Subject: flat servo for our glider wings

Hello,

We mould glider wings for a large model-aircraft brand, which reopens our price every autumn. We want our own digital position servo to move one control surface: 6,000 a year, at 48 euros each at first and 3% less each year after.

It lies in a pocket 50 x 50 mm and 15 mm deep. Our frame has three M3 screws: two 37 mm apart, and a third 30.7 mm behind them on the centreline. Their seats stand 6 mm above the pocket floor. The output shaft lies parallel to the floor, 7.6 mm from the centreline on the wing-root side, where the lead also leaves. The arm's mid-plane is 8 mm in front of the two screws. Arms are 10 mm long, with the 25-tooth 5 mm spline and an M2.5 screw. Mass: 45 g at most.

It must hold 2 kg on that arm continuously (0.2 N m), and give 0.67 N m for 3 seconds from cold. Free speed is 530°/s at 7.4 V. Pulses of 900 to 2100 µs give ±60°. Whatever the signal does, the arm must not pass 80°, where our linkage bends. Play causes flutter, so allow 0.5° at most at the shaft.

The receiver supplies 4.8 to 8.4 V, and our harness allows 1.6 A per servo. Its JR-pattern socket hangs beside the pocket, so a short lead will do. Fitters tug the lead with up to 5 N.

A taped cover keeps out rain, but dust and dew get in. The body is to be red and black, in a colour that does not chip when it is pushed into the pocket. Our repair bench must be able to change stripped gears without soldering.

I assume you have what any maker of small mechanisms has: moulding, casting, machining and gear cutting, presswork, printing, heat treatment and plating nearby, board assembly and the usual catalogues.

Regards,
Purchasing, wing division

## Design

## What the wing asks of the shaft

Two kilograms on 10 mm is 2 × 9.81 × 0.010 = 0.2 N m. The 0.67 N m peak is a 67 N pull on the arm. 530°/s is 88 rpm.

The frame also limits the body. Between the arm's hub and the head of the third screw there are about 34 mm. Between the heads of the two front screws there are about 31 mm. The body becomes 30 × 32 mm.

## Fitting the drive into a shallow pocket

| Choice | Option | Result |
|---|---|---|
| Motor position | In line behind the shaft | 19 motor + 17 from sensor to bearing boss + 1.7 floor = 38 mm; only 34 available |
| | **Beside the shaft** | Axes 14.4 mm apart |
| Motor size | 10 mm diameter | About 4.4 × (10/13)² = 2.6 mN m at stall; needs 363:1 and 32,000 rpm |
| | **13 mm coreless** | 4.4 mN m, 25,000 rpm |
| Gear shafts | One per stage | 26.7 mm of centre distances to fold into the room |
| | **Two, gears stacked alternately** | 16.5 mm of centres, zigzagged into 14.4 |
| Sensor | Magnet and chip | A magnet, a chip and a second board to pay for |
| | **Potentiometer** | 2.4 mm thick, three wires; its track wears |
| Case | Zinc die casting | About 37 g of case, 59 g in all |
| | Aluminium die casting | Casting alloy does not take a clean red anodising; seats still need boring |
| | **Milled 6061-T6** | About 15 g, colour in the oxide |

## Five meshes from 25,000 rpm to 88

The ratio is 22/8 × 26/8 × 25/9 × 26/8 × 35/10 = 282, so free speed is 25,000/282 = 88.5 rpm, or 531°/s.

With a greased train at an estimated 0.71 efficiency, the peak needs 0.67/(282 × 0.71) = 3.3 mN m from the motor, or 1.2 A. The board's 1.4 A limit gives 3.8 mN m, which is 0.76 N m at the output. Holding 0.2 N m takes 0.37 A and heats the winding with 0.37² × 4.6 = 0.6 W.

All ten sets of teeth are module 0.3, so one hob cuts them. That choice serves the price. Face widths grow with torque, from 0.6 and 0.7 mm on the fast wheels to 3 mm on the output.

The last mesh carries 0.67/0.00493 = 136 N along the line of action. Root stress is about 128/(3 × 0.3) × 3 = 430 MPa. Flank pressure is estimated at 2,250 MPa, for short peaks only. This calls for case-hardened steel.

A hob cannot run out against a larger wheel. Each compound gear is therefore a hobbed pinion with its wheel pressed on and laser-welded, and the pair is hardened together.

Gears 3 and 4 are cut on their own shafts, 1.2 and 1.5 mm, in bronze bushes. Gears 1 and 2 idle on the lower ends of those shafts. Bushes cost less than four more ball bearings. If gear 4's two mesh forces line up, the lower journal of its 1.5 mm shaft bends at about 70 N × 2.5 mm / 0.325 mm³ = 540 MPa. At 1.2 mm it would see over 1,000 MPa.

## Output shaft, bearings and stop

Gear, shaft, spline and stop rib are one piece. Its bearings are 10.85 mm apart, centre to centre. With the arm pulling the same way as the mesh, the upper one carries 98 + 92 = 190 N. With the pull reversed, the lower one carries 37 + 25 = 62 N. An MR106 is rated 218 N static and a 618/3 130 N.

The rib hits the walls of a pocket in the gear deck at ±70°, inside the linkage's 80°. At full stall the force is 0.76/0.004 = 190 N on about 1.24 × 1.1 mm of aluminium: 140 MPa, where 6061-T6 yields at about 275. The lower bearing then takes about 160 N from the stop alone, above its rating. The mesh's 42 N, pulling at about 33° to that, can raise it to about 195 N. The controller works within ±60°, but its end points can be set out to the stops, so this stays open: the lower bearing must give way to a stronger one.

## A 13.5 mm case round a 13 mm motor

The 13.1 mm bore would leave only 0.2 mm of wall at the broad faces. A 3.4 mm window in each face removes that foil, and the wall starts at 0.42 mm beside it. Bonding in the bore holds the motor.

The case splits into three. The middle section holds motor, sensor, board and gear deck. The top covers the gears and carries the front ears, and the bottom closes the wiring and carries the rear ear. Spigots round the screws locate both ends.

The ears are 2.2 mm thick at mid-thickness, so the body hangs 0.35 mm above the pocket floor. At the peak torque the worst ear load is about 74 N at 3.5 mm: 260 N mm / 7.26 mm³ = 36 MPa.

## Pieces and how they are made

| Pieces | Material | Process and what it asks |
|---|---|---|
| Three case sections | Aluminium 6061-T6 | Milled, anodised; middle and top each have their shaft seats cut in one set-up, ball-bearing seats masked |
| Output gear | Steel 16MnCr5 | Turned, spline rolled, milled, hobbed, hardened, ground; rib stays inside the tooth roots |
| Four pinions, four wheels | Steel 16MnCr5 | Turned, hobbed, welded in pairs, hardened; plain seat and thrust hub; gear 4 sorted by tooth thickness |
| Motor pinion | Brass C360 | Turned, reamed, hobbed |
| Four bushes | Phosphor bronze | Turned; reamed again after pressing |
| Sensor clip | Stainless spring steel 301 | Stamped flat |
| Sensor pad | Silicone | Die-cut from adhesive sheet |
| Grommet | NBR rubber | Moulded round a blade |
| Control board | FR4 | Four layers, placed and soldered |

Bought in: motor, potentiometer, two ball bearings, nine M1.6 screws, insulating film, lead and plug.

## Wires and current

At 8.4 V a stalled 4.6 ohm winding would draw 1.8 A, more than the harness allows, so the board cuts off at 1.4 A. The board stands in grooves across the lower seam, beside the motor. Two motor wires pass through a slot in the web between motor and bay, and three sensor wires have a slack loop so that the board can come out. No wire crosses a moving joint.

The closed case squeezes the grommet's neck from 3.3 to 3.0 mm onto the lead, which is meant to keep pull off the solder.

## Assembly and gear change

1. Press and ream the lower bushes, wash, and seat the lower bearing.
2. Press the pinion on the motor and bond the motor in from below.
3. Grease and stack gears 1 to 4, then the output gear. Of gear 4, take the thickest grade that still turns freely under the top case.
4. Grease the seam and fit the top case with its bushes and bearing; drive four screws and pack the shaft hole with grease.
5. From below, fit the potentiometer and its clip, then the board, soldered and lacquered, and the grommet.
6. Grease the lower seam, close the bottom case with four screws and pack the slits round the motor with grease.

For repair, the four top screws free the top case and the gears lift out. The wiring stays closed. The bench picks a new gear 4 by the same trial, and greases the top seam and the shaft hole again.

## Check against the brief

- **Pocket:** met. 44 over the ears, 43.6 from rear ear to spline tip, 13.5 thick; the top stands 13.85 above the floor.
- **Screws, shaft position, spline, plug:** met. The ears' holes are 37 mm apart, with the third 30.7 mm behind; the shaft is 7.6 mm off centre, on the lead's side; the middle of the 25-tooth spline is 8.05 mm in front of the screws, with an M2.5 thread inside; the plug is JR.
- **45 g:** met. The budget is 33 g; the pieces add up to about 37 g.
- **0.2 N m continuous:** to be tested for heat in the closed pocket.
- **0.67 N m for 3 s:** to be tested at 7.4 V, missed at 4.8 V. At 7.4 V torque suffices by 0.76/0.67 = 1.13, but only at the estimated efficiency and before the faster winding below takes its share; that margin, the winding's heat and the tooth flanks are the risks. At 4.8 V current limits it to about 0.57 N m. Question to the buyer: is that enough at the lowest supply?
- **530°/s:** missed on paper. 531°/s ignores grease drag, which will take more than 1°/s. The motor needs a faster winding, by as much as the measured drag asks; that costs torque at 1.4 A.
- **±60° for the pulses:** to be tested. The stops leave room for it, but the firmware that scales the pulses is still to be written.
- **Never past 80°:** to be tested. The stops stand at 70° and hold a stalled motor, but running into them at full speed adds the rotor's momentum, which the 190 N leaves out. Repeated stalls on them will damage the lower bearing as drawn, hence the stronger one.
- **0.5° play:** missed on paper. The last mesh alone gives 0.014/5.25 = 0.15°; with the other meshes and the journals I estimate 0.55 to 0.7° without grease. The fourth gear is therefore graded by tooth thickness and picked for each case, and the bench gets the grades as spares. Its journals must also run closer, to take out 0.2° in all. Closer journals can bind between their two bushes unless the top case's spigots, now 0.03 mm loose, fit closer too. How close both can run, with seats that may each lie 0.01 mm off, has still to be worked out and tried. All this only just brings 0.7° down to the limit, so the play must then be measured.
- **1.6 A:** missed as drawn if the controller hangs. The cut-off at 1.4 A relies on the controller's comparator, so a stalled motor could then draw 1.8 A, too little to open a fuse reliably. The gate driver must therefore limit the current by itself, which is to be tested. Against shorts the board needs a 2 A fuse, which would carry 1.4 A at 70% of its rating. That it opens on a short before the harness overheats must be tested too.
- **5 N on the lead:** to be tested.
- **Dust and dew:** to be tested. There are no gaskets, and the pocket's cover lets both in. The board is therefore lacquered, and the seams, the shaft hole and the slits round the motor in the bottom case's windows are packed with grease, renewed at each gear change wherever the case was opened.
- **Colour:** met by dyed anodising.
- **Gear change without soldering:** met for all but the motor pinion, which is pressed on a bonded motor; missed there. For that the bench gets a wired middle section as a spare, dearer than a gear, and picks the fourth gear anew for it.
- **48 euros, then 3% less each year:** not costed. One hob, bronze bushes and the potentiometer serve it, but the cost at 6,000 a year has still to be worked out against both.

The faster winding, the closer journals and spigots, the stronger lower bearing, the gate driver's own current limit and the fuse are not in the model that follows. They, the costing, the open tests and the buyer's answer on 4.8 V hold up its release.

design.py (build123d, millimetres) builds the pieces and their assembly, and ends with product, the parts list, where each made piece names the folder of its shop programs. Its other words: bodies: what moves as one, the first standing still; joins: how the copies of a body hold; joints: a tree, each at 0 in the pose drawn; stops: copies that meet at the end of a range; couples: gears, screws, belts and cables; cables: drawn only; order: each copy with the way it comes from, and how far; show: about six seconds of the product at work; stands: false if it is held, hung or bolted down; mounted: what a wall, door or bench holds; yearly: how many are made in a year; spec: the ratings, loads, sizes and flows of such a product; drives: what moves each axis; tools: tool points with their payload; tolerances: datums, sizes and fits that matter, by piece. Part 1 of 2:

FILE: design.py
"""Digital wing servo: a coreless motor, five spur stages and a potentiometer in a milled three-part case."""

import math

from build123d import *


# The servo lies on a broad face. Each piece is drawn with its z along the shafts, and "stations" are measured that way from the bottom face.

# Case
WIDTH, THICK, EDGE_R = 30, 13.5, 1.8
BOTTOM_H, MIDDLE_H, TOP_H = 7.3, 15.7, 9
DECK = BOTTOM_H + MIDDLE_H
HEIGHT = DECK + TOP_H
NOTCH, NOTCH_DEPTH, NOTCH_R, END_CHAMFER = 3.5, 1.3, 1.6, 0.45
SLOT_W, SLOT_DEPTH, SLOT_R = 3.4, 0.45, 0.5  # the motor's window
LUG_T, LUG_R, LUG_HOLE = 2.2, 1.5, 3.1
LUG_SPAN, LUG_PITCH = 44, 37
TAIL_W, TAIL_L = 8.4, 6.4  # the single lug on the bottom face
BOSS_R, BOSS_NOSE_R, BOSS_H, BOSS_CHAMFER = 5.6, 2.4, 1.6, 0.6  # over the upper bearing, with a nose over shaft B
ROOM_R, ROOM_X = 5.9, 7.4  # round ends of the gear room and the electronics bay
BAY_WALL_X, BAY_R, BAY_FLOOR = -1, 2.1, 1.8  # the floor lies above the corner notches
PASSAGE_Y, PASSAGE_W, PASSAGE_L = -2.7, 3.2, 12  # way for the motor wires through the web
LEAD_IN, EDGE_BREAK = 0.15, 0.1

# Screws, M1.6 x 0.35, with a button head and a T5 recess
SCREW_D, SCREW_PITCH, TAP_DRILL, SCREW_HOLE = 1.6, 0.35, 1.25, 1.7
HEAD_D, HEAD_H, HEAD_RIM, HEAD_TOP_D = 2.9, 0.8, 0.3, 2
TORX_OVER, TORX_UNDER, TORX_DEPTH, LOBE_R = 1.48, 1.06, 0.5, 0.28
TOP_SCREW_L, BOTTOM_SCREW_L, CLIP_SCREW_L = 12, 10, 3
TAP_DEPTH, TAP_RUNOUT = 5.6, 0.7
CORNERS = [(sx * (WIDTH / 2 - EDGE_R), sy * (THICK / 2 - EDGE_R)) for sx, sy in ((1, 1), (-1, 1), (-1, -1), (1, -1))]
SOCKET_D, SOCKET_H, SPIGOT_H, RUN_FIT = 2.6, 0.7, 0.6, 0.03  # spigots round two of its screws locate each end case
SPIGOTS = {"top": CORNERS[::2], "bottom": CORNERS[1:3]}
SPIGOT_D = {"top": SOCKET_D - RUN_FIT, "bottom": 2.5}  # only the top case carries shafts
SOCKET_RELIEF = 0.06  # the top case's motor-side socket is this much longer each way toward the other, so that it only clocks the case

# Motor, coreless, 13 within 0.05 by 18.8 to 19
MOTOR_X, MOTOR_FACE, MOTOR_D, MOTOR_L = 6.8, 20.8, 13, 19
MOTOR_BORE, MOTOR_END_GAP = 13.1, 0.1  # room for the adhesive
MOTOR_BOSS_D, MOTOR_BOSS_H, MOTOR_SHAFT_D, MOTOR_SHAFT_L = 4, 0.6, 1, 2.6
KNURL_D = 1.03  # only the ridges of the shaft's knurl bite into the pinion, so its hub stays elastic and it goes on with about 40 N
TERMINAL_W, TERMINAL_T, TERMINAL_L, TERMINAL_PITCH = 0.8, 0.2, 0.9, 7.8  # solder tags on the rear face
TERMINAL_ROOM_D, TERMINAL_FLOOR = 10, 0.5
MOTOR_TAIL = MOTOR_FACE - MOTOR_L
MOTOR_FLOOR = MOTOR_TAIL - MOTOR_END_GAP  # the bore ends 0.4 above the corner notches, so the last 1.3 of the window shows the case

# Gears: 22/8 x 26/8 x 25/9 x 26/8 x 35/10 = 282 : 1
MODULE = 0.3
PRESSURE, SHIFT, BACKLASH = 20, 0.5, 0.007  # the backlash comes off each gear at the hob, and allows for its growth in hardening
SEAT_POSITION = 0.02  # the zone in which each seat of a bearing, a bush or the motor lies, so that the gears keep their centres
MOTOR_TEETH, OUTPUT_TEETH, OUTPUT_SHIFT = 8, 35, 0
WHEEL_TEETH, WHEEL_SHIFT = {1: 22, 2: 26, 3: 25, 4: 26}, -SHIFT
WHEEL_W = {1: 0.7, 2: 0.6, 3: 0.8, 4: 1.8}
PINION_TEETH = {1: 8, 2: 9, 3: 8, 4: 10}
PINION_TIP_D = {8: 3.2, 9: 3.5, 10: 3.8}  # topped, to leave a land on the tips
# At 0.67 Nm the last mesh carries 136 N: about 450 MPa at the roots and 2250 MPa on the flanks, which bear 2400 for short peaks.
# Each wheel is pressed soft onto a plain seat and laser-welded round it; the pair is then case-hardened and ground as one.
SEAT_D, SEAT_PRESS = {8: 1.9, 9: 2.2, 10: 2.5}, 0.01
HUB, END_PLAY, WHEEL_GAP = 0.1, 0.03, 0.2  # a plain hub of the seat's size takes the thrust, so that no tooth's end rubs
MOTOR_PINION_L, OUTPUT_W = 1.7, 3
RECESS_R, RECESS_DEPTH = 3.6, 1  # the first wheel runs sunk in the deck
GREASE = "synthetic lithium gear grease, NLGI 2, 0.2 g"  # on all teeth, journals, bores and thrust faces

# Pinions 3 and 4 are cut on their own shafts, A and B, which run in bronze bushes; gears 1 and 2 turn on the lower journals
SHAFT_OF, SHAFT_GEAR = {1: "A", 2: "B", 3: "A", 4: "B"}, {"A": 3, "B": 4}
BUSH_BORE, JOURNAL_PLAY, JOURNAL_R = {"A": 1.2, "B": 1.5}, 0.01, 0.1
IDLER_BORE = {"A": 1.22, "B": 1.52}
BUSH_D, BUSH_PRESS, BUSH_SEAT_DEPTH, REAMER_RUNOUT = 2.2, 0.02, 1.2, 0.55
BUSH_L = {"A": 1.1, "B": 1.3}  # shaft A's lower seat opens into the motor's bore, so bush and journal end short of the motor's face
BUSH_FLANGE_D, BUSH_FLANGE_T = 2.6, 0.15
BUSH_BOSS_R = 1.8  # reaches down from the top case to hold shaft A close to its gears
SHAFT_B_OFFSET = 1.72

# Output shaft, with the 25-tooth 5 mm servo spline and an M2.5 thread for the arm's screw
OUTPUT_X, SPLINE_TIP = -7.6, 37.2
SPLINE_TEETH, SPLINE_D, SPLINE_ROOT_D, SPLINE_L, SPLINE_GAP, SPLINE_ANGLE, SPLINE_CHAMFER = 25, 4.98, 4.5, 3.3, 0.15, 60, 0.2
ARM_SCREW_D, ARM_SCREW_PITCH, ARM_TAP_DEPTH, ARM_DRILL_DEPTH = 2.5, 0.45, 4.5, 5.5
COLLAR_D, STEM_D, DRIVE_D, DRIVE_FLAT = 6.8, 3.7, 2.5, 0.8
SHAFT_HOLE, SHAFT_PLAY = 5.3, 0.1

# End stop: a rib under the output wheel swings in a pocket of the deck, and keeps the wiper on its track
STOP_AT, RIB_W, RIB_R, RIB_FILLET, RIB_FOOT_R, RIB_GAP = 70, 2, 4.7, 2.1, 0.5, 0.2
STOP_POCKET_R, STOP_POCKET_DEPTH, STOP_POCKET_FILLET = 5.7, 1.3, 1.1

# Open ball bearings MR106 and 618/3: bore, outside, width, and the outside of the inner ring
UPPER_BEARING, LOWER_BEARING = (6, 10, 2.5, 6.9), (3, 7, 2, 3.9)
# At 0.67 Nm on a 10 mm arm that pulls in line with the mesh they carry 190 and 65 N; their static ratings are 218 and 130 N.
LIGHT_PRESS, SLIDE_FIT = 0.003, 0.006  # the seats are masked from the anodising; journals g5, so that the top case slides on and off
UPPER_SEAT_D, LOWER_SEAT_D = UPPER_BEARING[1] - LIGHT_PRESS, LOWER_BEARING[1] - LIGHT_PRESS
UPPER_SEAT_BAND, LOWER_SEAT_BAND = [-0.009, 0], [-0.012, 0.003]  # from the drawn size: M6 for the bored seat, M7 for the milled one
UPPER_RELIEF_D, UPPER_RELIEF_H, LOWER_SHOULDER_D, SHOULDER_H = 8.8, 0.15, 5.8, 0.6
UPPER_AT, LOWER_AT = 30.2, 19.6

# Potentiometer, moulded, 7 within 0.1: the shaft centres it, its pocket clocks it, epoxy fills the play, and a clip holds it down through a rubber pad
POT_W, POT_T, POT_R, POT_ROTOR_D, POT_PLAY, DRIVE_PLAY = 7, 2.4, 1.6, 4.2, 0.07, 0.02
POT_FLOAT = 0.08  # its rotor follows the shaft sideways
POT_TAG_Y, POT_TAG_L, POT_PITCH = -2.9, 1.2, 1.6
CLIP_X, CLIP_W, CLIP_T, CLIP_REACH, CLIP_HEEL, CLIP_R, CLIP_TAP_DEPTH = -2.5, 5, 0.4, 2.8, 1.4, 0.6, 3.1
PAD_X, PAD_W, PAD_L, PAD_T, PAD_SQUEEZE = -4.7, 1.1, 4.2, 1, 0.2
POT_TOP = LOWER_AT - SHOULDER_H
POT_AT = POT_TOP - POT_T
BAY_TOP = POT_AT - PAD_T + PAD_SQUEEZE

# Grommet and lead
LEAD_AT, WIRE_D, LEAD_RISE = 9.4, 1.4, 0.9
GROMMET_W, GROMMET_T, GROMMET_L, GROMMET_TIP_W, GROMMET_TIP_T, GROMMET_R = 5.8, 3.8, 4.4, 5.5, 3.2, 0.6
NECK_T, NECK_L, FLANGE_L, WIRE_GRIP = 3.3, 2, 0.9, 0.1
OUTLET_T, OUTLET_W = 3, 5.5  # the cases squeeze the neck onto the lead by a fifth of its rubber
PLUG_X, PLUG_L, PLUG_W, PLUG_T, PLUG_KEY, PLUG_PITCH = -62, 14, 7.9, 2.7, 0.7, 2.54

# Control board: it stands in grooves of the bottom and middle case, parallel to the broad faces
BOARD_T, BOARD_Y, BOARD_R = 1, 2.6, 0.5
BOARD_X, BOARD_SPAN, TAB_X = (-11.8, -1.6), (2, 14.4), (-13.5, -0.35)
GROOVE_W, GROOVE_DEPTH, GROOVE_X = 1.2, 4.3, (-13.35, -0.5)
TAB_HALF = GROOVE_DEPTH - 0.1
LEAD_PADS = [(-8.4, LEAD_AT + k * 1.9) for k in (-1, 0, 1)]
MOTOR_PADS = [(-6.3, 3), (-3.1, 3)]
POT_PADS = [(OUTPUT_X + k * POT_PITCH, 13.2) for k in (-1, 0, 1)]
LEAD_DRILL, WIRE_DRILL = 0.8, 0.6
LOOP_AT, LOOP_Z, LOOP_R = 10.5, 9.3, 1.9  # slack in the sensor's wires, so that the board comes out for soldering
FILM_D, FILM_T = 9.5, 0.06  # insulation under the motor's tags

TRAVEL = 60  # degrees each way, for pulses of 900 to 2100 microseconds
ARM_R = 10  # the load is rated at this radius of the arm that the user fits
ON_FLOOR = (Align.CENTER, Align.CENTER, Align.MIN)


def involute(angle):
    return math.tan(angle) - angle


def centres(pinion, wheel, wheel_shift):
    """Centre distance of a shifted pinion and its wheel."""
    alpha = working = math.radians(PRESSURE)
    target = involute(alpha) + 2 * (SHIFT + wheel_shift) * math.tan(alpha) / (pinion + wheel)
    for _ in range(8):
        working -= (involute(working) - target) / math.tan(working) ** 2
    return MODULE * (pinion + wheel) / 2 * math.cos(alpha) / math.cos(working)


def polar(radius, angle, origin=(0, 0)):
    return origin[0] + radius * math.cos(angle), origin[1] + radius * math.sin(angle)


def heading(a, b):
    return math.atan2(b[1] - a[1], b[0] - a[0])


# The shafts zigzag between output and motor, so that the three centre distances fit.
OUTPUT_XY, MOTOR_XY = (OUTPUT_X, 0), (MOTOR_X, 0)
FIRST_CENTRES = centres(MOTOR_TEETH, WHEEL_TEETH[1], WHEEL_SHIFT)
SHAFT_CENTRES = centres(PINION_TEETH[1], WHEEL_TEETH[2], WHEEL_SHIFT)
LAST_CENTRES = centres(PINION_TEETH[4], OUTPUT_TEETH, OUTPUT_SHIFT)
SHAFT_XY = {"B": polar(LAST_CENTRES, math.asin(SHAFT_B_OFFSET / LAST_CENTRES), OUTPUT_XY)}
B_TO_MOTOR = math.dist(SHAFT_XY["B"], MOTOR_XY)
ANGLE_AT_B = math.acos((SHAFT_CENTRES**2 + B_TO_MOTOR**2 - FIRST_CENTRES**2) / (2 * SHAFT_CENTRES * B_TO_MOTOR))
SHAFT_XY["A"] = polar(SHAFT_CENTRES, heading(SHAFT_XY["B"], MOTOR_XY) - ANGLE_AT_B, SHAFT_XY["B"])

# Stations of the stack: each gear starts just above the wheel before it.
FLOOR = {"A": DECK - RECESS_DEPTH, "B": DECK}
GEAR_AT = {n: FLOOR[SHAFT_OF[n]] + BUSH_FLANGE_T + END_PLAY for n in (1, 2)}
GEAR_AT[3] = GEAR_AT[2] + WHEEL_W[2] + WHEEL_GAP
GEAR_AT[4] = GEAR_AT[3] + WHEEL_W[3] + WHEEL_GAP
OUTPUT_WHEEL_AT = GEAR_AT[4] + WHEEL_W[4] + WHEEL_GAP
CEILING = {"A": OUTPUT_WHEEL_AT + BUSH_FLANGE_T + END_PLAY, "B": UPPER_AT}
THRUST_AT = {1: GEAR_AT[3], 2: GEAR_AT[4], 3: CEILING["A"] - BUSH_FLANGE_T, 4: CEILING["B"] - BUSH_FLANGE_T}
PINION_L = {n: THRUST_AT[n] - END_PLAY - GEAR_AT[n] for n in GEAR_AT}
JOURNAL_ENDS = {n: (GEAR_AT[n - 2] - BUSH_L[shaft] - GEAR_AT[n], PINION_L[n] + BUSH_L[shaft]) for shaft, n in SHAFT_GEAR.items()}

# Stations along the output gear, from the underside of its wheel.
DRIVE_END = POT_AT + SHAFT_PLAY - OUTPUT_WHEEL_AT
JOURNAL_END = LOWER_AT - SHAFT_PLAY - OUTPUT_WHEEL_AT
STEM_END = LOWER_AT + LOWER_BEARING[2] - OUTPUT_WHEEL_AT
RIB_END = DECK - STOP_POCKET_DEPTH + RIB_GAP - OUTPUT_WHEEL_AT
COLLAR_TOP = UPPER_AT - SHAFT_PLAY - OUTPUT_WHEEL_AT
JOURNAL_TOP = COLLAR_TOP + UPPER_BEARING[2]
SPLINE_END = SPLINE_TIP - OUTPUT_WHEEL_AT
SPLINE_START = SPLINE_END - SPLINE_L


def tip_radius(teeth, shift):
    return PINION_TIP_D[teeth] / 2 if teeth in PINION_TIP_D else MODULE * (teeth / 2 + 1 + shift)


def root_radius(teeth, shift):
    return MODULE * (teeth / 2 - 1.25 + shift)


def half_tooth(teeth, shift, radius):
    """Half the angle that a tooth spans at that radius."""
    alpha = math.radians(PRESSURE)
    base = MODULE * teeth / 2 * math.cos(alpha)
    return (math.pi / 2 + 2 * shift * math.tan(alpha) - BACKLASH / MODULE) / teeth + involute(alpha) - involute(math.acos(min(1, base / radius)))


def gear_outline(teeth, shift):
    """Involute spur teeth, the first one on +x."""
    root, tip = root_radius(teeth, shift), tip_radius(teeth, shift)
    foot = max(root, MODULE * teeth / 2 * math.cos(math.radians(PRESSURE)))
    radii = [foot + (tip - foot) * share for share in (0, 0.1, 0.3, 0.6, 1)]
    left, right = ([polar(r, side * half_tooth(teeth, shift, r)) for r in radii] for side in (1, -1))
    with BuildSketch(mode=Mode.PRIVATE) as tooth:
        with BuildLine():
            Spline(*right)
            ThreePointArc(right[-1], (tip, 0), left[-1])
            Spline(*left)
            Polyline(left[0], (0, 0), right[0])
        make_face()
    with BuildSketch(mode=Mode.PRIVATE) as outline:
        Circle(root)
        with PolarLocations(0, teeth):
            add(tooth.sketch)
    return outline.sketch


def bay_outline():
    with BuildSketch(mode=Mode.PRIVATE) as bay:
        with Locations((-ROOM_X, 0)):
            Circle(ROOM_R)
            Rectangle(BAY_WALL_X + ROOM_X, 2 * ROOM_R, align=(Align.MIN, Align.CENTER))
        fillet(bay.vertices().group_by(Axis.X)[-1], BAY_R)
    return bay.sketch


def groove_outline():
    with BuildSketch(mode=Mode.PRIVATE) as groove:
        with Locations((sum(GROOVE_X) / 2, BOARD_Y)):
            SlotCenterToCenter(GROOVE_X[1] - GROOVE_X[0], GROOVE_W)
    return groove.sketch


def notch_outline():
    with BuildSketch(mode=Mode.PRIVATE) as notches:
        with GridLocations(WIDTH, THICK, 2, 2):
            RectangleRounded(2 * NOTCH, 2 * NOTCH, NOTCH_R)
    return notches.sketch


def stop_outline():
    """The fan that the output gear's rib sweeps."""
    angle, reach = math.radians(STOP_AT), 2 * STOP_POCKET_R
    apex = (RIB_W / 2 / math.sin(angle), 0)
    with BuildSketch(mode=Mode.PRIVATE) as fan:
        Polygon(apex, polar(reach, math.pi - angle, apex), (-reach, 0), polar(reach, math.pi + angle, apex), align=None)
        Circle(STOP_POCKET_R, mode=Mode.INTERSECT)
        fillet(fan.vertices().filter_by(lambda corner: abs(corner.Y) > RIB_W), STOP_POCKET_FILLET)
    return Pos(*OUTPUT_XY) * fan.sketch


def boss_tangents():
    """The points where the boss's two flanks leave its round end and meet its nose."""
    line, lean = heading(OUTPUT_XY, SHAFT_XY["B"]), math.acos((BOSS_R - BOSS_NOSE_R) / LAST_CENTRES)
    return [polar(r, line + side * lean, xy) for r, xy, side in ((BOSS_R, OUTPUT_XY, 1), (BOSS_NOSE_R, SHAFT_XY["B"], 1), (BOSS_NOSE_R, SHAFT_XY["B"], -1), (BOSS_R, OUTPUT_XY, -1))]


def bush_seat(xy, mouth, way):
    """Reamed, with the rest of the flat-bottomed drilled hole beyond."""
    pocket([xy], BUSH_D, mouth, mouth + way * BUSH_SEAT_DEPTH, EDGE_BREAK / 2)
    pocket([xy], BUSH_D - EDGE_BREAK, mouth, mouth + way * (BUSH_SEAT_DEPTH + REAMER_RUNOUT))


def pocket(places, diameter, start, end, lead_in=0.0):
    """Flat-bottomed round holes from height start to height end, with a chamfered mouth."""
    r, way = diameter / 2, math.copysign(1, end - start)
    mouth = [(r + lead_in, start), (r, start + way * lead_in)] if lead_in else [(r, start)]
    turned(places, [(0, start), *mouth, (r, end), (0, end)], Mode.SUBTRACT)


def drilled(places, diameter, drill, start, thread_end, drill_end):
    """Blind tapped holes: the thread at its major diameter, then the rest of the drilled hole and its 140 degree point."""
    point = drill_end + math.copysign(drill / 2 * math.tan(math.radians(20)), drill_end - start)
    turned(places, [(0, start), (diameter / 2, start), (diameter / 2, thread_end), (drill / 2, thread_end), (drill / 2, drill_end), (0, point)], Mode.SUBTRACT)


def turned(places, profile, mode=Mode.ADD):
    """Revolves a half section of (radius, height) points about an upright axis at each place."""
    for x, y in places:
        with BuildSketch(Plane(origin=(x, y, 0), x_dir=(1, 0, 0), z_dir=(0, -1, 0)), mode=Mode.PRIVATE) as section:
            Polygon(*profile, align=None)
        revolve(section.sketch, Axis((x, y, 0), (0, 0, 1)), mode=mode)


def cut(outline, start, end):
    """Cuts a flat outline from height start to height end."""
    extrude(Pos(0, 0, start) * outline, end - start, dir=(0, 0, 1), mode=Mode.SUBTRACT)


def make_bottom_case():
    with BuildPart() as case:
        with BuildSketch():
            RectangleRounded(WIDTH, THICK, EDGE_R)
        extrude(amount=BOTTOM_H)
        cut(notch_outline(), 0, NOTCH_DEPTH)
        chamfer(case.faces().sort_by(Axis.Z)[0].edges(), END_CHAMFER)
        # Lug
        with BuildSketch(Plane.XZ) as lug:
            Rectangle(TAIL_W, TAIL_L, align=(Align.CENTER, Align.MAX))
            fillet(lug.vertices().group_by(Axis.Y)[0], LUG_R)
            with Locations((0, -TAIL_L / 2)):
                Circle(LUG_HOLE / 2, mode=Mode.SUBTRACT)
        extrude(amount=LUG_T / 2, both=True)
        # Motor bore, with room for the tags under it and its windows running out through the floor's rim
        pocket([MOTOR_XY], MOTOR_BORE, BOTTOM_H, MOTOR_FLOOR, LEAD_IN)
        pocket([MOTOR_XY], TERMINAL_ROOM_D, MOTOR_FLOOR, TERMINAL_FLOOR)
        with Locations((MOTOR_X, 0, MOTOR_FLOOR)):
            Box(SLOT_W, THICK, BOTTOM_H, align=ON_FLOOR, mode=Mode.SUBTRACT)
        with BuildSketch():
            with Locations((MOTOR_X, 0)), GridLocations(0, THICK - 2 * SLOT_DEPTH + SLOT_W, 1, 2):
                RectangleRounded(SLOT_W, SLOT_W, SLOT_R)
        extrude(amount=MOTOR_FLOOR, mode=Mode.SUBTRACT)
        # Bay, wire passage, board grooves and the grommet's notch
        cut(bay_outline(), BAY_FLOOR, BOTTOM_H)
        with BuildSketch(Plane.XY.offset(TERMINAL_FLOOR)):
            with Locations((0, PASSAGE_Y)):
                SlotOverall(PASSAGE_L, PASSAGE_W)
        extrude(amount=BOTTOM_H, mode=Mode.SUBTRACT)
        cut(groove_outline(), BOTTOM_H - GROOVE_DEPTH, BOTTOM_H)
        with Locations((-WIDTH / 2, 0, LEAD_AT)):
            Box(ROOM_R, OUTLET_T, OUTLET_W, mode=Mode.SUBTRACT)
        # Screw holes and the spigots' sockets
        pocket(CORNERS, SCREW_HOLE, BOTTOM_H, 0)
        pocket(SPIGOTS["bottom"], SOCKET_D, BOTTOM_H, BOTTOM_H - SOCKET_H)
    return case.part


def make_middle_case():
    motor_face, bay_top, pot_top, seat = (station - BOTTOM_H for station in (MOTOR_FACE, BAY_TOP, POT_TOP, LOWER_AT))
    with BuildPart() as case:
        with BuildSketch():
            RectangleRounded(WIDTH, THICK, EDGE_R)
        extrude(amount=MIDDLE_H)
        # Spigots and tapped holes on both seams
        for seam, face, out in (("bottom", 0, -1), ("top", MIDDLE_H, 1)):
            r, end = SPIGOT_D[seam] / 2, face + out * SPIGOT_H
            turned(SPIGOTS[seam], [(0, face), (r, face), (r, end - out * LEAD_IN), (r - LEAD_IN, end), (0, end)])
            drilled(CORNERS, SCREW_D, TAP_DRILL, end, end - out * TAP_DEPTH, end - out * (TAP_DEPTH + TAP_RUNOUT))
        # Motor bore and windows
        pocket([MOTOR_XY], MOTOR_BORE, 0, motor_face, LEAD_IN)
        with Locations((MOTOR_X, 0, 0)):
            Box(SLOT_W, THICK, motor_face, align=ON_FLOOR, mode=Mode.SUBTRACT)
        # Bay, board grooves, the grommet's notch, and the potentiometer's pocket with its clip screw
        cut(bay_outline(), 0, bay_top)
        cut(groove_outline(), 0, GROOVE_DEPTH)
        with Locations((-WIDTH / 2, 0, LEAD_AT - BOTTOM_H)):
            Box(ROOM_R, OUTLET_T, OUTLET_W, mode=Mode.SUBTRACT)
        with BuildSketch(Plane.XY.offset(bay_top)):
            with Locations(OUTPUT_XY):
                RectangleRounded(POT_W + 2 * POT_PLAY, POT_W + 2 * POT_PLAY, POT_R)
        extrude(amount=pot_top - bay_top, mode=Mode.SUBTRACT)
        drilled([(CLIP_X, 0)], SCREW_D, TAP_DRILL, bay_top, bay_top + CLIP_TAP_DEPTH, bay_top + CLIP_TAP_DEPTH + TAP_RUNOUT)
        # Gear deck: bearing seat, the stop's pocket, the first wheel's recess, the motor's pilot and the bush seats
        pocket([OUTPUT_XY], LOWER_SEAT_D, MIDDLE_H, seat, LEAD_IN)
        pocket([OUTPUT_XY], LOWER_SHOULDER_D, seat, pot_top)
        cut(stop_outline(), MIDDLE_H - STOP_POCKET_DEPTH, MIDDLE_H)
        pocket([SHAFT_XY["A"]], 2 * RECESS_R, MIDDLE_H, MIDDLE_H - RECESS_DEPTH)
        pocket([MOTOR_XY], MOTOR_BOSS_D, MIDDLE_H, motor_face)
        for shaft, xy in SHAFT_XY.items():
            bush_seat(xy, FLOOR[shaft] - BOTTOM_H, -1)
    return case.part


def make_top_case():
    low, high, seat, crown = CEILING["A"] - DECK, CEILING["B"] - DECK, UPPER_AT + UPPER_BEARING[2] - DECK, TOP_H + BOSS_H
    with BuildPart() as case:
        with BuildSketch():
            RectangleRounded(WIDTH, THICK, EDGE_R)
        extrude(amount=TOP_H)
        cut(notch_outline(), TOP_H - NOTCH_DEPTH, TOP_H)
        chamfer([edge for edge in case.faces().sort_by(Axis.Z)[-1].edges() if abs(edge.center().Y) > THICK / 2 - END_CHAMFER], END_CHAMFER)
        # Lugs
        with BuildSketch(Plane.XZ):
            with Locations((0, TOP_H / 2)):
                RectangleRounded(LUG_SPAN, TOP_H, LUG_R)
                with GridLocations(LUG_PITCH, 0, 2, 1):
                    Circle(LUG_HOLE / 2, mode=Mode.SUBTRACT)
        extrude(amount=LUG_T / 2, both=True)
        # Boss
        with BuildSketch(Plane.XY.offset(TOP_H)):
            with BuildLine():
                a, b, c, e = boss_tangents()
                flank = Line(a, b)
                TangentArc(b, c, tangent=flank % 1)
                flank = Line(c, e)
                TangentArc(e, a, tangent=flank % 1)
            make_face()
        extrude(amount=BOSS_H, dir=(0, 0, 1))
        chamfer(case.faces().sort_by(Axis.Z)[-1].edges(), BOSS_CHAMFER)
        # Gear room, with the boss for shaft A
        with BuildSketch():
            SlotCenterToCenter(2 * ROOM_X, 2 * ROOM_R)
        extrude(amount=high, mode=Mode.SUBTRACT)
        with Locations((*SHAFT_XY["A"], low)):
            Cylinder(BUSH_BOSS_R, high - low, align=ON_FLOOR)
        # Bearing seat, relieved for the inner ring, and the bush seats
        pocket([OUTPUT_XY], UPPER_SEAT_D, high, seat, LEAD_IN)
        pocket([OUTPUT_XY], UPPER_RELIEF_D, seat, seat + UPPER_RELIEF_H)
        pocket([OUTPUT_XY], SHAFT_HOLE, seat, crown)
        for shaft, xy in SHAFT_XY.items():
            bush_seat(xy, CEILING[shaft] - DECK, 1)
        # Screw holes, and a round and a long socket for the spigots
        pocket(CORNERS, SCREW_HOLE, 0, TOP_H)
        pocket(SPIGOTS["top"][1:], SOCKET_D, 0, SOCKET_H)
        with BuildSketch():
            with Locations(SPIGOTS["top"][0]):
                SlotCenterToCenter(2 * SOCKET_RELIEF, SOCKET_D, rotation=math.degrees(heading(*SPIGOTS["top"])))
        extrude(amount=SOCKET_H, mode=Mode.SUBTRACT)
    return case.part


def output_profile():
    """Half section of the output gear's shaft, from the potentiometer's end to the spline's tip."""
    drive, lower, stem, collar, upper, spline = (d / 2 for d in (DRIVE_D, LOWER_BEARING[0] - SLIDE_FIT, STEM_D, COLLAR_D, UPPER_BEARING[0] - SLIDE_FIT, SPLINE_D))
    c = LEAD_IN
    return [(0, DRIVE_END), (drive - c, DRIVE_END), (drive, DRIVE_END + c), (drive, JOURNAL_END - c), (lower - c, JOURNAL_END - c), (lower, JOURNAL_END),
            (lower, STEM_END), (stem, STEM_END), (stem, 0), (collar, 0), (collar, COLLAR_TOP), (upper, COLLAR_TOP), (upper, JOURNAL_TOP - c), (upper - c, JOURNAL_TOP),
            (spline, JOURNAL_TOP), (spline, SPLINE_END - SPLINE_CHAMFER), (spline - SPLINE_CHAMFER, SPLINE_END), (0, SPLINE_END)]


def spline_grooves():
    root, reach = SPLINE_ROOT_D / 2, SPLINE_D - SPLINE_ROOT_D
    flare = reach * math.tan(math.radians(SPLINE_ANGLE / 2))
    with BuildSketch(mode=Mode.PRIVATE) as grooves:
        with PolarLocations(0, SPLINE_TEETH):
            Polygon((root, -SPLINE_GAP / 2), (root + reach, -SPLINE_GAP / 2 - flare), (root + reach, SPLINE_GAP / 2 + flare), (root, SPLINE_GAP / 2), align=None)
    return grooves.sketch


def stop_rib():
    """The rib and the stem that it stands on, rounded into the wheel's underside."""
    with BuildPart(mode=Mode.PRIVATE) as hub:
        Cylinder(2 * RIB_R, OUTPUT_W / 2, align=ON_FLOOR)
        with BuildSketch() as rib:
            Rectangle(RIB_R + RIB_W, RIB_W, align=(Align.MAX, Align.CENTER))
            Circle(STEM_D / 2)
            fillet(rib.vertices().filter_by(lambda corner: -STEM_D / 2 < corner.X < 0), RIB_FILLET)
        extrude(amount=RIB_END)
        fillet(hub.faces().filter_by(Plane.XY).sort_by(Axis.Z)[1].inner_wires()[0].edges(), RIB_FOOT_R)
        Cylinder(RIB_R, -2 * RIB_END, mode=Mode.INTERSECT)
    return hub.part


def make_output_gear():
    with BuildPart() as gear:
        turned([(0, 0)], output_profile())
        extrude(gear_outline(OUTPUT_TEETH, OUTPUT_SHIFT), OUTPUT_W)
        cut(spline_grooves(), SPLINE_START, SPLINE_END)
        add(stop_rib())
        # The flat turns the potentiometer
        with Locations((DRIVE_FLAT, 0, DRIVE_END)):
            Box(DRIVE_D, DRIVE_D, POT_T, align=(Align.MIN, Align.CENTER, Align.MIN), mode=Mode.SUBTRACT)
        drilled([(0, 0)], ARM_SCREW_D, ARM_SCREW_D - ARM_SCREW_PITCH, SPLINE_END, SPLINE_END - ARM_TAP_DEPTH, SPLINE_END - ARM_DRILL_DEPTH)
    return gear.part


def pinion_profile(n):
    """Half section of a pinion's blank: the wheel's seat with its lead-in, the teeth, and the thrust hub."""
    seat, tip, c = (SEAT_D[PINION_TEETH[n]] + SEAT_PRESS) / 2, PINION_TIP_D[PINION_TEETH[n]] / 2, EDGE_BREAK / 2
    return [(0, 0), (seat - c, 0), (seat, c), (seat, WHEEL_W[n]), (tip, WHEEL_W[n]), (tip, PINION_L[n] - HUB), (seat, PINION_L[n] - HUB), (seat, PINION_L[n]), (0, PINION_L[n])]


def journal_profile(n):
    """Half section of the shaft that a solid pinion is cut on."""
    r, (start, end), c = (BUSH_BORE[SHAFT_OF[n]] - JOURNAL_PLAY) / 2, JOURNAL_ENDS[n], EDGE_BREAK
    return [(0, start), (r - c, start), (r, start + c), (r, end - c), (r - c, end), (0, end)]


def make_pinion(n):
    with BuildPart() as pinion:
        turned([(0, 0)], [corner for corner in pinion_profile(n) if corner[0] < root_radius(PINION_TEETH[n], SHIFT)])
        extrude(Pos(0, 0, WHEEL_W[n]) * gear_outline(PINION_TEETH[n], SHIFT), PINION_L[n] - HUB - WHEEL_W[n])
        if n in JOURNAL_ENDS:
            turned([(0, 0)], journal_profile(n))
            rings = pinion.edges().filter_by(GeomType.CIRCLE).filter_by(lambda edge: edge.radius < BUSH_BORE[SHAFT_OF[n]] / 2).sort_by(Axis.Z)
            fillet(rings[2:4], JOURNAL_R)
        else:
            pocket([(0, 0)], IDLER_BORE[SHAFT_OF[n]], PINION_L[n], 0, JOURNAL_R)
    return pinion.part


def make_wheel(n):
    with BuildPart() as wheel:
        extrude(gear_outline(WHEEL_TEETH[n], WHEEL_SHIFT), WHEEL_W[n])
        pocket([(0, 0)], SEAT_D[PINION_TEETH[n]], WHEEL_W[n], 0, EDGE_BREAK)
    return wheel.part


def make_motor_pinion():
    with BuildPart() as pinion:
        extrude(gear_outline(MOTOR_TEETH, SHIFT), MOTOR_PINION_L)
        pocket([(0, 0)], MOTOR_SHAFT_D, 0, MOTOR_PINION_L, EDGE_BREAK)
    return pinion.part


def make_bush(shaft):
    """The flange stands on z = 0 and takes the gears' thrust."""
    body, flange, end, c = (BUSH_D + BUSH_PRESS) / 2, BUSH_FLANGE_D / 2, BUSH_FLANGE_T - BUSH_L[shaft], EDGE_BREAK
    with BuildPart() as bush:
        turned([(0, 0)], [(0, end), (body - c, end), (body, end + c), (body, 0), (flange, 0), (flange, BUSH_FLANGE_T), (0, BUSH_FLANGE_T)])
        pocket([(0, 0)], BUSH_BORE[shaft], BUSH_FLANGE_T, end, JOURNAL_R)
    return bush.part


def make_sensor_clip():
    with BuildPart() as clip:
        with BuildSketch():
            with Locations(((CLIP_HEEL - CLIP_REACH) / 2, 0)):
                RectangleRounded(CLIP_HEEL + CLIP_REACH, CLIP_W, CLIP_R)
            Circle(SCREW_HOLE / 2, mode=Mode.SUBTRACT)
        extrude(amount=CLIP_T)
    return clip.part


def make_sensor_pad():
    with BuildPart() as pad:
        with BuildSketch():
            SlotOverall(PAD_L, PAD_W, rotation=90)
        extrude(amount=PAD_T)
    return pad.part


def make_grommet():
    """Its z runs outward along the lead, from the case's side."""
    with BuildPart() as grommet:
        with BuildSketch():
            RectangleRounded(GROMMET_T, GROMMET_W, GROMMET_R)
        with BuildSketch(Plane.XY.offset(GROMMET_L)):
            RectangleRounded(GROMMET_TIP_T, GROMMET_TIP_W, GROMMET_R)
        loft()
        fillet(grommet.faces().sort_by(Axis.Z)[-1].edges(), GROMMET_R / 2)
        Box(NECK_T, GROMMET_W, NECK_L, align=(Align.CENTER, Align.CENTER, Align.MAX))
        with Locations((0, 0, -NECK_L)):
            Box(GROMMET_T, GROMMET_W, FLANGE_L, align=(Align.CENTER, Align.CENTER, Align.MAX))
        with BuildSketch():
            SlotCenterToCenter(2 * WIRE_D, WIRE_D - WIRE_GRIP, rotation=90)
        extrude(amount=GROMMET_L, both=True, mode=Mode.SUBTRACT)
    return grommet.part


def make_control_board():
    with BuildPart() as board:
        with BuildSketch() as outline:
            with Locations((sum(BOARD_X) / 2, sum(BOARD_SPAN) / 2)):
                Rectangle(BOARD_X[1] - BOARD_X[0], BOARD_SPAN[1] - BOARD_SPAN[0])
            with Locations((sum(TAB_X) / 2, BOTTOM_H)):
                Rectangle(TAB_X[1] - TAB_X[0], 2 * TAB_HALF)
            fillet(outline.vertices(), BOARD_R)
            with Locations(*LEAD_PADS):
                Circle(LEAD_DRILL / 2, mode=Mode.SUBTRACT)
            with Locations(*MOTOR_PADS, *POT_PADS):
                Circle(WIRE_DRILL / 2, mode=Mode.SUBTRACT)
        extrude(amount=BOARD_T)
    return board.part


# Bought parts


def make_motor():
    """Its front face is at z = 0."""
    with BuildPart() as motor:
        Cylinder(MOTOR_D / 2, MOTOR_L, align=(Align.CENTER, Align.CENTER, Align.MAX))
        chamfer(motor.edges().filter_by(GeomType.CIRCLE), EDGE_BREAK)
        Cylinder((MOTOR_BOSS_D - RUN_FIT) / 2, MOTOR_BOSS_H, align=ON_FLOOR)
        chamfer(motor.edges().sort_by(Axis.Z)[-1], LEAD_IN)
        with Locations((0, 0, -MOTOR_L)), GridLocations(0, TERMINAL_PITCH, 1, 2):
            Box(TERMINAL_W, TERMINAL_T, TERMINAL_L, align=(Align.CENTER, Align.CENTER, Align.MAX))
        pocket([(0, 0)], MOTOR_SHAFT_D + RUN_FIT, MOTOR_BOSS_H, -MOTOR_L)
    return motor.part


def make_motor_rotor():
    """The shaft ends flush with the rear face, where an anvil backs it while the pinion is pressed on."""
    with BuildPart() as rotor:
        with Locations((0, 0, MOTOR_SHAFT_L)):
            Cylinder(MOTOR_SHAFT_D / 2, MOTOR_SHAFT_L + MOTOR_L, align=(Align.CENTER, Align.CENTER, Align.MAX))
        chamfer(rotor.edges().filter_by(GeomType.CIRCLE), EDGE_BREAK)
        # Straight knurl, drawn plain at its ridges
        with Locations((0, 0, MOTOR_SHAFT_L - MOTOR_PINION_L)):
            Cylinder(KNURL_D / 2, MOTOR_PINION_L - 2 * LEAD_IN, align=ON_FLOOR)
    return rotor.part


def make_inner_ring(bore, outside, width, ring):
    with BuildPart() as part:
        Cylinder(ring / 2, width, align=ON_FLOOR)
        Hole(bore / 2)
    return part.part


def make_outer_ring(bore, outside, width, ring):
    """The outer ring with the room of balls and cage, which lies back from its faces."""
    inside, land, r, c = ring / 2 + RUN_FIT, outside / 2 - (ring - bore) / 2, outside / 2, EDGE_BREAK
    with BuildPart() as part:
        turned([(0, 0)], [(inside, 2 * c), (land, 2 * c), (land, 0), (r - c, 0), (r, c), (r, width - c), (r - c, width), (land, width), (land, width - 2 * c), (inside, width - 2 * c)])
    return part.part


def make_potentiometer():
    with BuildPart() as pot:
        with BuildSketch():
            RectangleRounded(POT_W, POT_W, POT_R)
            Circle(POT_ROTOR_D / 2 + POT_FLOAT, mode=Mode.SUBTRACT)
        extrude(amount=POT_T)
        with Locations((0, POT_TAG_Y)), GridLocations(POT_PITCH, 0, 3, 1):
            Box(0.7, 0.3, POT_TAG_L, align=(Align.CENTER, Align.CENTER, Align.MAX))
    return pot.part


def make_potentiometer_rotor():
    with BuildPart() as rotor:
        with BuildSketch():
            Circle(POT_ROTOR_D / 2)
            Circle((DRIVE_D + DRIVE_PLAY) / 2, mode=Mode.SUBTRACT)
            with Locations((DRIVE_FLAT, 0)):
                Rectangle(DRIVE_FLAT, DRIVE_D, align=(Align.MIN, Align.CENTER))
        extrude(amount=POT_T)
    return rotor.part


def make_screw(length):
    """Button head with a six-lobed recess; it bears at z = 0."""
    r = SCREW_D / 2
    with BuildPart() as screw:
        with BuildSketch(Plane.XZ):
            with BuildLine():
                Polyline((HEAD_TOP_D / 2, HEAD_H), (0, HEAD_H), (0, -length), (r - LEAD_IN, -length), (r, LEAD_IN - length), (r, 0), (HEAD_D / 2, 0), (HEAD_D / 2, HEAD_RIM))
                RadiusArc((HEAD_D / 2, HEAD_RIM), (HEAD_TOP_D / 2, HEAD_H), -HEAD_H)
            make_face()
        revolve(axis=Axis.Z)
        with BuildSketch(Plane.XY.offset(HEAD_H)):
            Circle(TORX_OVER / 2)
            with PolarLocations(TORX_UNDER / 2 + LOBE_R, 6):
                Circle(LOBE_R, mode=Mode.SUBTRACT)
        extrude(amount=-TORX_DEPTH, mode=Mode.SUBTRACT)
    return screw.part


def make_film():
    with BuildPart() as film:
        Cylinder(FILM_D / 2, FILM_T, align=ON_FLOOR)
    return film.part


def make_plug():
    """The wires enter at x = 0; two bevelled edges key it in the receiver."""
    with BuildPart() as plug:
        Box(PLUG_L, PLUG_W, PLUG_T, align=(Align.MAX, Align.CENTER, Align.MIN))
        chamfer(plug.edges().filter_by(Axis.X).group_by(Axis.Z)[0], PLUG_KEY)
        with Locations((-PLUG_L, 0, PLUG_T / 2)), GridLocations(0, PLUG_PITCH, 1, 3):
            Box(PLUG_L, 0.9, 0.9, mode=Mode.SUBTRACT)
        with Locations((-PLUG_L / 2, 0, PLUG_T)), GridLocations(0, PLUG_PITCH, 1, 3):
            Box(PLUG_L / 4, PLUG_PITCH / 2, PLUG_KEY, mode=Mode.SUBTRACT)
    return plug.part


def spot(xy, station):
    """A point of the case's cross-section at a station, in the product's frame."""
    return [xy[0], station, THICK / 2 - xy[1]]


def at(xy, station, turn=0.0, flip=False):
    return Location(spot(xy, station), (90 if flip else -90, 0, 0)) * Rot(0, 0, math.degrees(turn))


def meshed(xy, teeth, mate_xy, mate_teeth, mate_turn):
    """The turn at which a gear's teeth stand in the gaps of its mate."""
    line = heading(mate_xy, xy)
    return line + math.pi - (math.pi - mate_teeth * (line - mate_turn)) / teeth

GEAR_XY = {n: SHAFT_XY[shaft] for n, shaft in SHAFT_OF.items()}
TURN = {4: meshed(GEAR_XY[4], PINION_TEETH[4], OUTPUT_XY, OUTPUT_TEETH, 0)}
for n in (3, 2, 1):
    TURN[n] = meshed(GEAR_XY[n], PINION_TEETH[n], GEAR_XY[n + 1], WHEEL_TEETH[n + 1], TURN[n + 1])
MOTOR_TURN = meshed(MOTOR_XY, MOTOR_TEETH, GEAR_XY[1], WHEEL_TEETH[1], TURN[1])
BOARD_TOP = THICK / 2 - BOARD_Y + BOARD_T / 2

if __name__ == "__main__":
    top_screw, bottom_screw = make_screw(TOP_SCREW_L), make_screw(BOTTOM_SCREW_L)
    bush_a, bush_b = make_bush("A"), make_bush("B")
    assembly = Compound(children=[
        at((0, 0), BOTTOM_H) * make_middle_case(),  # Middle case-1
        at((0, 0), DECK) * make_top_case(),  # Top case-1
        at((0, 0), 0) * make_bottom_case(),  # Bottom case-1
        *[at(xy, HEIGHT - NOTCH_DEPTH) * top_screw for xy in CORNERS],  # Top screw
        *[at(xy, NOTCH_DEPTH, flip=True) * bottom_screw for xy in CORNERS],  # Bottom screw
        at(MOTOR_XY, MOTOR_FACE) * make_motor(),  # Motor-1
        at(MOTOR_XY, MOTOR_FACE) * make_motor_rotor(),  # Motor rotor-1
        at(MOTOR_XY, MOTOR_FACE + MOTOR_SHAFT_L - MOTOR_PINION_L, MOTOR_TURN) * make_motor_pinion(),  # Motor pinion-1
        at(SHAFT_XY["A"], FLOOR["A"]) * bush_a,  # Bush A-1
        at(SHAFT_XY["A"], CEILING["A"], flip=True) * bush_a,  # Bush A-2
        at(SHAFT_XY["B"], FLOOR["B"]) * bush_b,  # Bush B-1
        at(SHAFT_XY["B"], CEILING["B"], flip=True) * bush_b,  # Bush B-2
        at(GEAR_XY[1], GEAR_AT[1], TURN[1]) * make_pinion(1),  # First pinion-1
        at(GEAR_XY[1], GEAR_AT[1], TURN[1]) * make_wheel(1),  # First wheel-1
        at(GEAR_XY[2], GEAR_AT[2], TURN[2]) * make_pinion(2),  # Second pinion-1
        at(GEAR_XY[2], GEAR_AT[2], TURN[2]) * make_wheel(2),  # Second wheel-1
        at(GEAR_XY[3], GEAR_AT[3], TURN[3]) * make_pinion(3),  # Third pinion-1
        at(GEAR_XY[3], GEAR_AT[3], TURN[3]) * make_wheel(3),  # Third wheel-1
        at(GEAR_XY[4], GEAR_AT[4], TURN[4]) * make_pinion(4),  # Fourth pinion-1
        at(GEAR_XY[4], GEAR_AT[4], TURN[4]) * make_wheel(4),  # Fourth wheel-1
        at(OUTPUT_XY, OUTPUT_WHEEL_AT) * make_output_gear(),  # Output gear-1
        at(OUTPUT_XY, UPPER_AT) * make_outer_ring(*UPPER_BEARING),  # Upper bearing outer ring-1
        at(OUTPUT_XY, UPPER_AT) * make_inner_ring(*UPPER_BEARING),  # Upper bearing inner ring-1
        at(OUTPUT_XY, LOWER_AT) * make_outer_ring(*LOWER_BEARING),  # Lower bearing outer ring-1
        at(OUTPUT_XY, LOWER_AT) * make_inner_ring(*LOWER_BEARING),  # Lower bearing inner ring-1
        at(OUTPUT_XY, POT_AT) * make_potentiometer(),  # Potentiometer-1
        at(OUTPUT_XY, POT_AT) * make_potentiometer_rotor(),  # Potentiometer rotor-1
        at((CLIP_X, 0), BAY_TOP - CLIP_T) * make_sensor_clip(),  # Sensor clip-1
        at((PAD_X, 0), BAY_TOP) * make_sensor_pad(),  # Sensor pad-1
        at((CLIP_X, 0), BAY_TOP - CLIP_T, flip=True) * make_screw(CLIP_SCREW_L),  # Clip screw-1
        Location((0, 0, BOARD_TOP - BOARD_T)) * make_control_board(),  # Control board-1
        at(MOTOR_XY, TERMINAL_FLOOR) * make_film(),  # Insulating film-1
        Location((-WIDTH / 2, LEAD_AT, THICK / 2), (0, -90, 0)) * make_grommet(),  # Grommet-1
        Location((PLUG_X, LEAD_AT, 0)) * make_plug(),  # Plug-1
    ])

ORDINAL = {1: "First", 2: "Second", 3: "Third", 4: "Fourth"}
UP, DOWN, INWARD, ONTO_BOARD = [0, 1, 0], [0, -1, 0], [1, 0, 0], [0, 0, -1]
CASE_METAL, GEAR_STEEL, BRASS, BRONZE = "aluminium 6061-T6", "case-hardening steel 16MnCr5", "brass C360", "phosphor bronze"
MOTOR = "coreless DC motor 13x19, 7.4 V, 4.6 ohm, 25000 rpm, 4.4 mNm at stall, knurled 1 mm shaft, rear tags"
POTENTIOMETER = "rotary potentiometer 5 kOhm, 7 mm square, without end stops, hollow D shaft 2.5"
SPIN = {"motor": MOTOR_XY, **{f"gear {n}": xy for n, xy in GEAR_XY.items()}}


def bought_screw(length):
    return {"bought": f"button head screw M1.6x{length}, T5, with locking patch", "material": "bolt steel 23MnB4", "finish": "blackened steel",
            "threads": [{"male": True, "d": SCREW_D, "pitch": SCREW_PITCH, "from": [0, 0, 0], "to": [0, 0, -length]}]}


def bought_ring(name, sizes):
    return {"bought": f"ball bearing {name} {sizes[0]}x{sizes[1]}x{sizes[2]}", "material": "bearing steel 100Cr6", "finish": "steel"}


def held_seats(seam, band, *seats):
    """Each seat is (place, station, diameter), the bearing's first, whose size has the band; the case section's own z starts at the seam's station."""
    bearing, *others = ({"at": [*xy, station - seam], "d": diameter, "position": SEAT_POSITION} for xy, station, diameter in seats)
    return {"features": [{**bearing, "size": band}, *others]}


def lead_wire(k, colour):
    """One core of the flat lead, from the plug through the grommet to its hole in the board."""
    y, z, (pad_x, pad_y) = LEAD_AT + k * WIRE_D, THICK / 2, LEAD_PADS[k + 1]
    return {"d": WIRE_D, "finish": f"{colour} plastic", "through": [
        ["frame", [PLUG_X, LEAD_AT + k * PLUG_PITCH, PLUG_T / 2], INWARD],
        ["frame", [PLUG_X + PLUG_L, y, z / 2], [4, 0, 1]],
        ["frame", [-WIDTH, y, z + LEAD_RISE], INWARD],
        ["frame", [-WIDTH / 2 - GROMMET_L, y, z], INWARD],
        ["frame", [-WIDTH / 2 + NECK_L + FLANGE_L, y, z], INWARD],
        ["frame", [pad_x, pad_y, BOARD_TOP], [2, k / 2, -3]]]}


def motor_wire(k, colour):
    """From a tag on the motor's rear face, through the passage and up to the board."""
    side, station, (pad_x, pad_y) = k - 0.5, MOTOR_TAIL - TERMINAL_L + 0.2, MOTOR_PADS[k]
    lane = PASSAGE_Y + side * PASSAGE_W / 2
    return {"d": 0.7, "finish": f"{colour} plastic", "through": [
        ["frame", spot((MOTOR_X, side * TERMINAL_PITCH), station), [-1, 0, 2 * side]],
        ["frame", spot((pad_x + PASSAGE_W, lane), station), [-1, 0, 0]],
        ["frame", [pad_x, pad_y, BOARD_TOP + 2], [0, 1, -6]],
        ["frame", [pad_x, pad_y, BOARD_TOP], ONTO_BOARD]]}


def sensor_wire(k, colour):
    x = POT_PADS[k][0]
    return {"d": 0.6, "finish": f"{colour} plastic", "through": [
        ["frame", spot((x, POT_TAG_Y), POT_AT - POT_TAG_L), DOWN],
        ["frame", [x, LOOP_AT, LOOP_Z + LOOP_R], DOWN],
        ["frame", [x, LOOP_AT - LOOP_R, LOOP_Z], ONTO_BOARD],
        ["frame", [x, LOOP_AT, LOOP_Z - LOOP_R], UP],
        ["frame", [*POT_PADS[k], BOARD_TOP], ONTO_BOARD]]}


product = {
    "name": "Digital wing servo",
    "yearly": 6000,
    "pieces": {
        "Middle case": {"folder": "middle_case", "material": CASE_METAL, "finish": "#c8202c anodised aluminium"},
        "Top case": {"folder": "top_case", "material": CASE_METAL, "finish": "#1c1c20 anodised aluminium"},
        "Bottom case": {"folder": "bottom_case", "material": CASE_METAL, "finish": "#1c1c20 anodised aluminium"},
        "Output gear": {"folder": "output_gear", "material": GEAR_STEEL, "finish": "steel"},
        **{f"{name} pinion": {"folder": f"{name.lower()}_pinion", "material": GEAR_STEEL, "finish": "steel"} for name in ORDINAL.values()},
        **{f"{name} wheel": {"folder": f"{name.lower()}_wheel", "material": GEAR_STEEL, "finish": "steel"} for name in ORDINAL.values()},
        "Motor pinion": {"folder": "motor_pinion", "material": BRASS, "finish": "brass"},
        **{f"Bush {shaft}": {"folder": f"bush_{shaft.lower()}", "material": BRONZE, "finish": "bronze"} for shaft in BUSH_BORE},
        "Sensor clip": {"folder": "sensor_clip", "material": "stainless spring steel 301", "finish": "stainless steel"},
        "Sensor pad": {"folder": "sensor_pad", "material": "silicone", "finish": "grey rubber"},
        "Grommet": {"folder": "grommet", "material": "rubber NBR", "finish": "black rubber"},
        "Control board": {"folder": "control_board", "material": "FR4", "finish": "green plastic"},
        "Motor": {"bought": MOTOR, "material": "steel DC01", "finish": "nickel", "grams": 11},
        "Motor rotor": {"bought": MOTOR, "material": "stainless steel 420", "finish": "steel"},
        "Potentiometer": {"bought": POTENTIOMETER, "material": "PBT-GF30", "finish": "black plastic", "grams": 0.3},
        "Potentiometer rotor": {"bought": POTENTIOMETER, "material": "acetal (POM)", "finish": "white plastic", "grams": 0.05},
        "Upper bearing outer ring": bought_ring("MR106 open", UPPER_BEARING),
        "Upper bearing inner ring": bought_ring("MR106 open", UPPER_BEARING),
        "Lower bearing outer ring": bought_ring("618/3 open", LOWER_BEARING),
        "Lower bearing inner ring": bought_ring("618/3 open", LOWER_BEARING),
        "Top screw": bought_screw(TOP_SCREW_L),
        "Bottom screw": bought_screw(BOTTOM_SCREW_L),
        "Clip screw": bought_screw(CLIP_SCREW_L),
        "Insulating film": {"bought": "self-adhesive polyimide disc 9.5x0.06", "material": "polyimide", "finish": "#c8781e plastic", "grams": 0.01},
        "Plug": {"bought": "JR servo plug, 3 crimped contacts at 2.54, 3 A", "material": "PA6", "finish": "black plastic", "grams": 0.5},
    },
    "bodies": {
        "frame": ["Middle case-1"],
        "output": ["Output gear-1", "Upper bearing inner ring-1", "Lower bearing inner ring-1", "Potentiometer rotor-1"],
        **{f"gear {n}": [f"{name} pinion-1", f"{name} wheel-1"] for n, name in ORDINAL.items()},
        "motor": ["Motor rotor-1", "Motor pinion-1"],
    },
    "joins": [
        ["Motor-1", "Middle case-1", "glue"],
        ["Motor pinion-1", "Motor rotor-1", "press"],
        *[[f"Bush {shaft}-{k}", case, "press"] for shaft in BUSH_BORE for k, case in ((1, "Middle case-1"), (2, "Top case-1"))],
        *[[f"{name} wheel-1", f"{name} pinion-1", "weld"] for name in ORDINAL.values()],  # by laser, 0.3 deep, round the seat's end
        ["Upper bearing outer ring-1", "Top case-1", "press"],
        ["Lower bearing outer ring-1", "Middle case-1", "press"],
        ["Potentiometer-1", "Middle case-1", "glue"],
        ["Sensor pad-1", "Sensor clip-1", "glue"],
        ["Control board-1", "Middle case-1", "glue"],  # a dab of silicone, which peels off
        ["Insulating film-1", "Bottom case-1", "glue"],
    ],
    # The controller works within 60 degrees each way; its end points can be set out to the hard stops.
    "joints": [
        {"name": "output", "type": "hinge", "on": "frame", "moves": "output", "at": spot(OUTPUT_XY, UPPER_AT), "axis": UP, "range": [-STOP_AT, STOP_AT]},
        *[{"name": name, "type": "hinge", "on": "frame", "moves": name, "at": spot(xy, DECK), "axis": UP} for name, xy in SPIN.items()],
    ],
    "stops": [{"joint": "output", "at": side * STOP_AT, "between": ["Output gear-1", "Middle case-1"]} for side in (-1, 1)],
    "couples": [
        {"follows": "gear 4", "drive": "output", "ratio": -OUTPUT_TEETH / PINION_TEETH[4], "between": ["Fourth pinion-1", "Output gear-1"]},
        *[{"follows": f"gear {n}", "drive": f"gear {n + 1}", "ratio": -WHEEL_TEETH[n + 1] / PINION_TEETH[n], "between": [f"{ORDINAL[n]} pinion-1", f"{ORDINAL[n + 1]} wheel-1"]} for n in (3, 2, 1)],
        {"follows": "motor", "drive": "gear 1", "ratio": -WHEEL_TEETH[1] / MOTOR_TEETH, "between": ["Motor pinion-1", "First wheel-1"]},
    ],
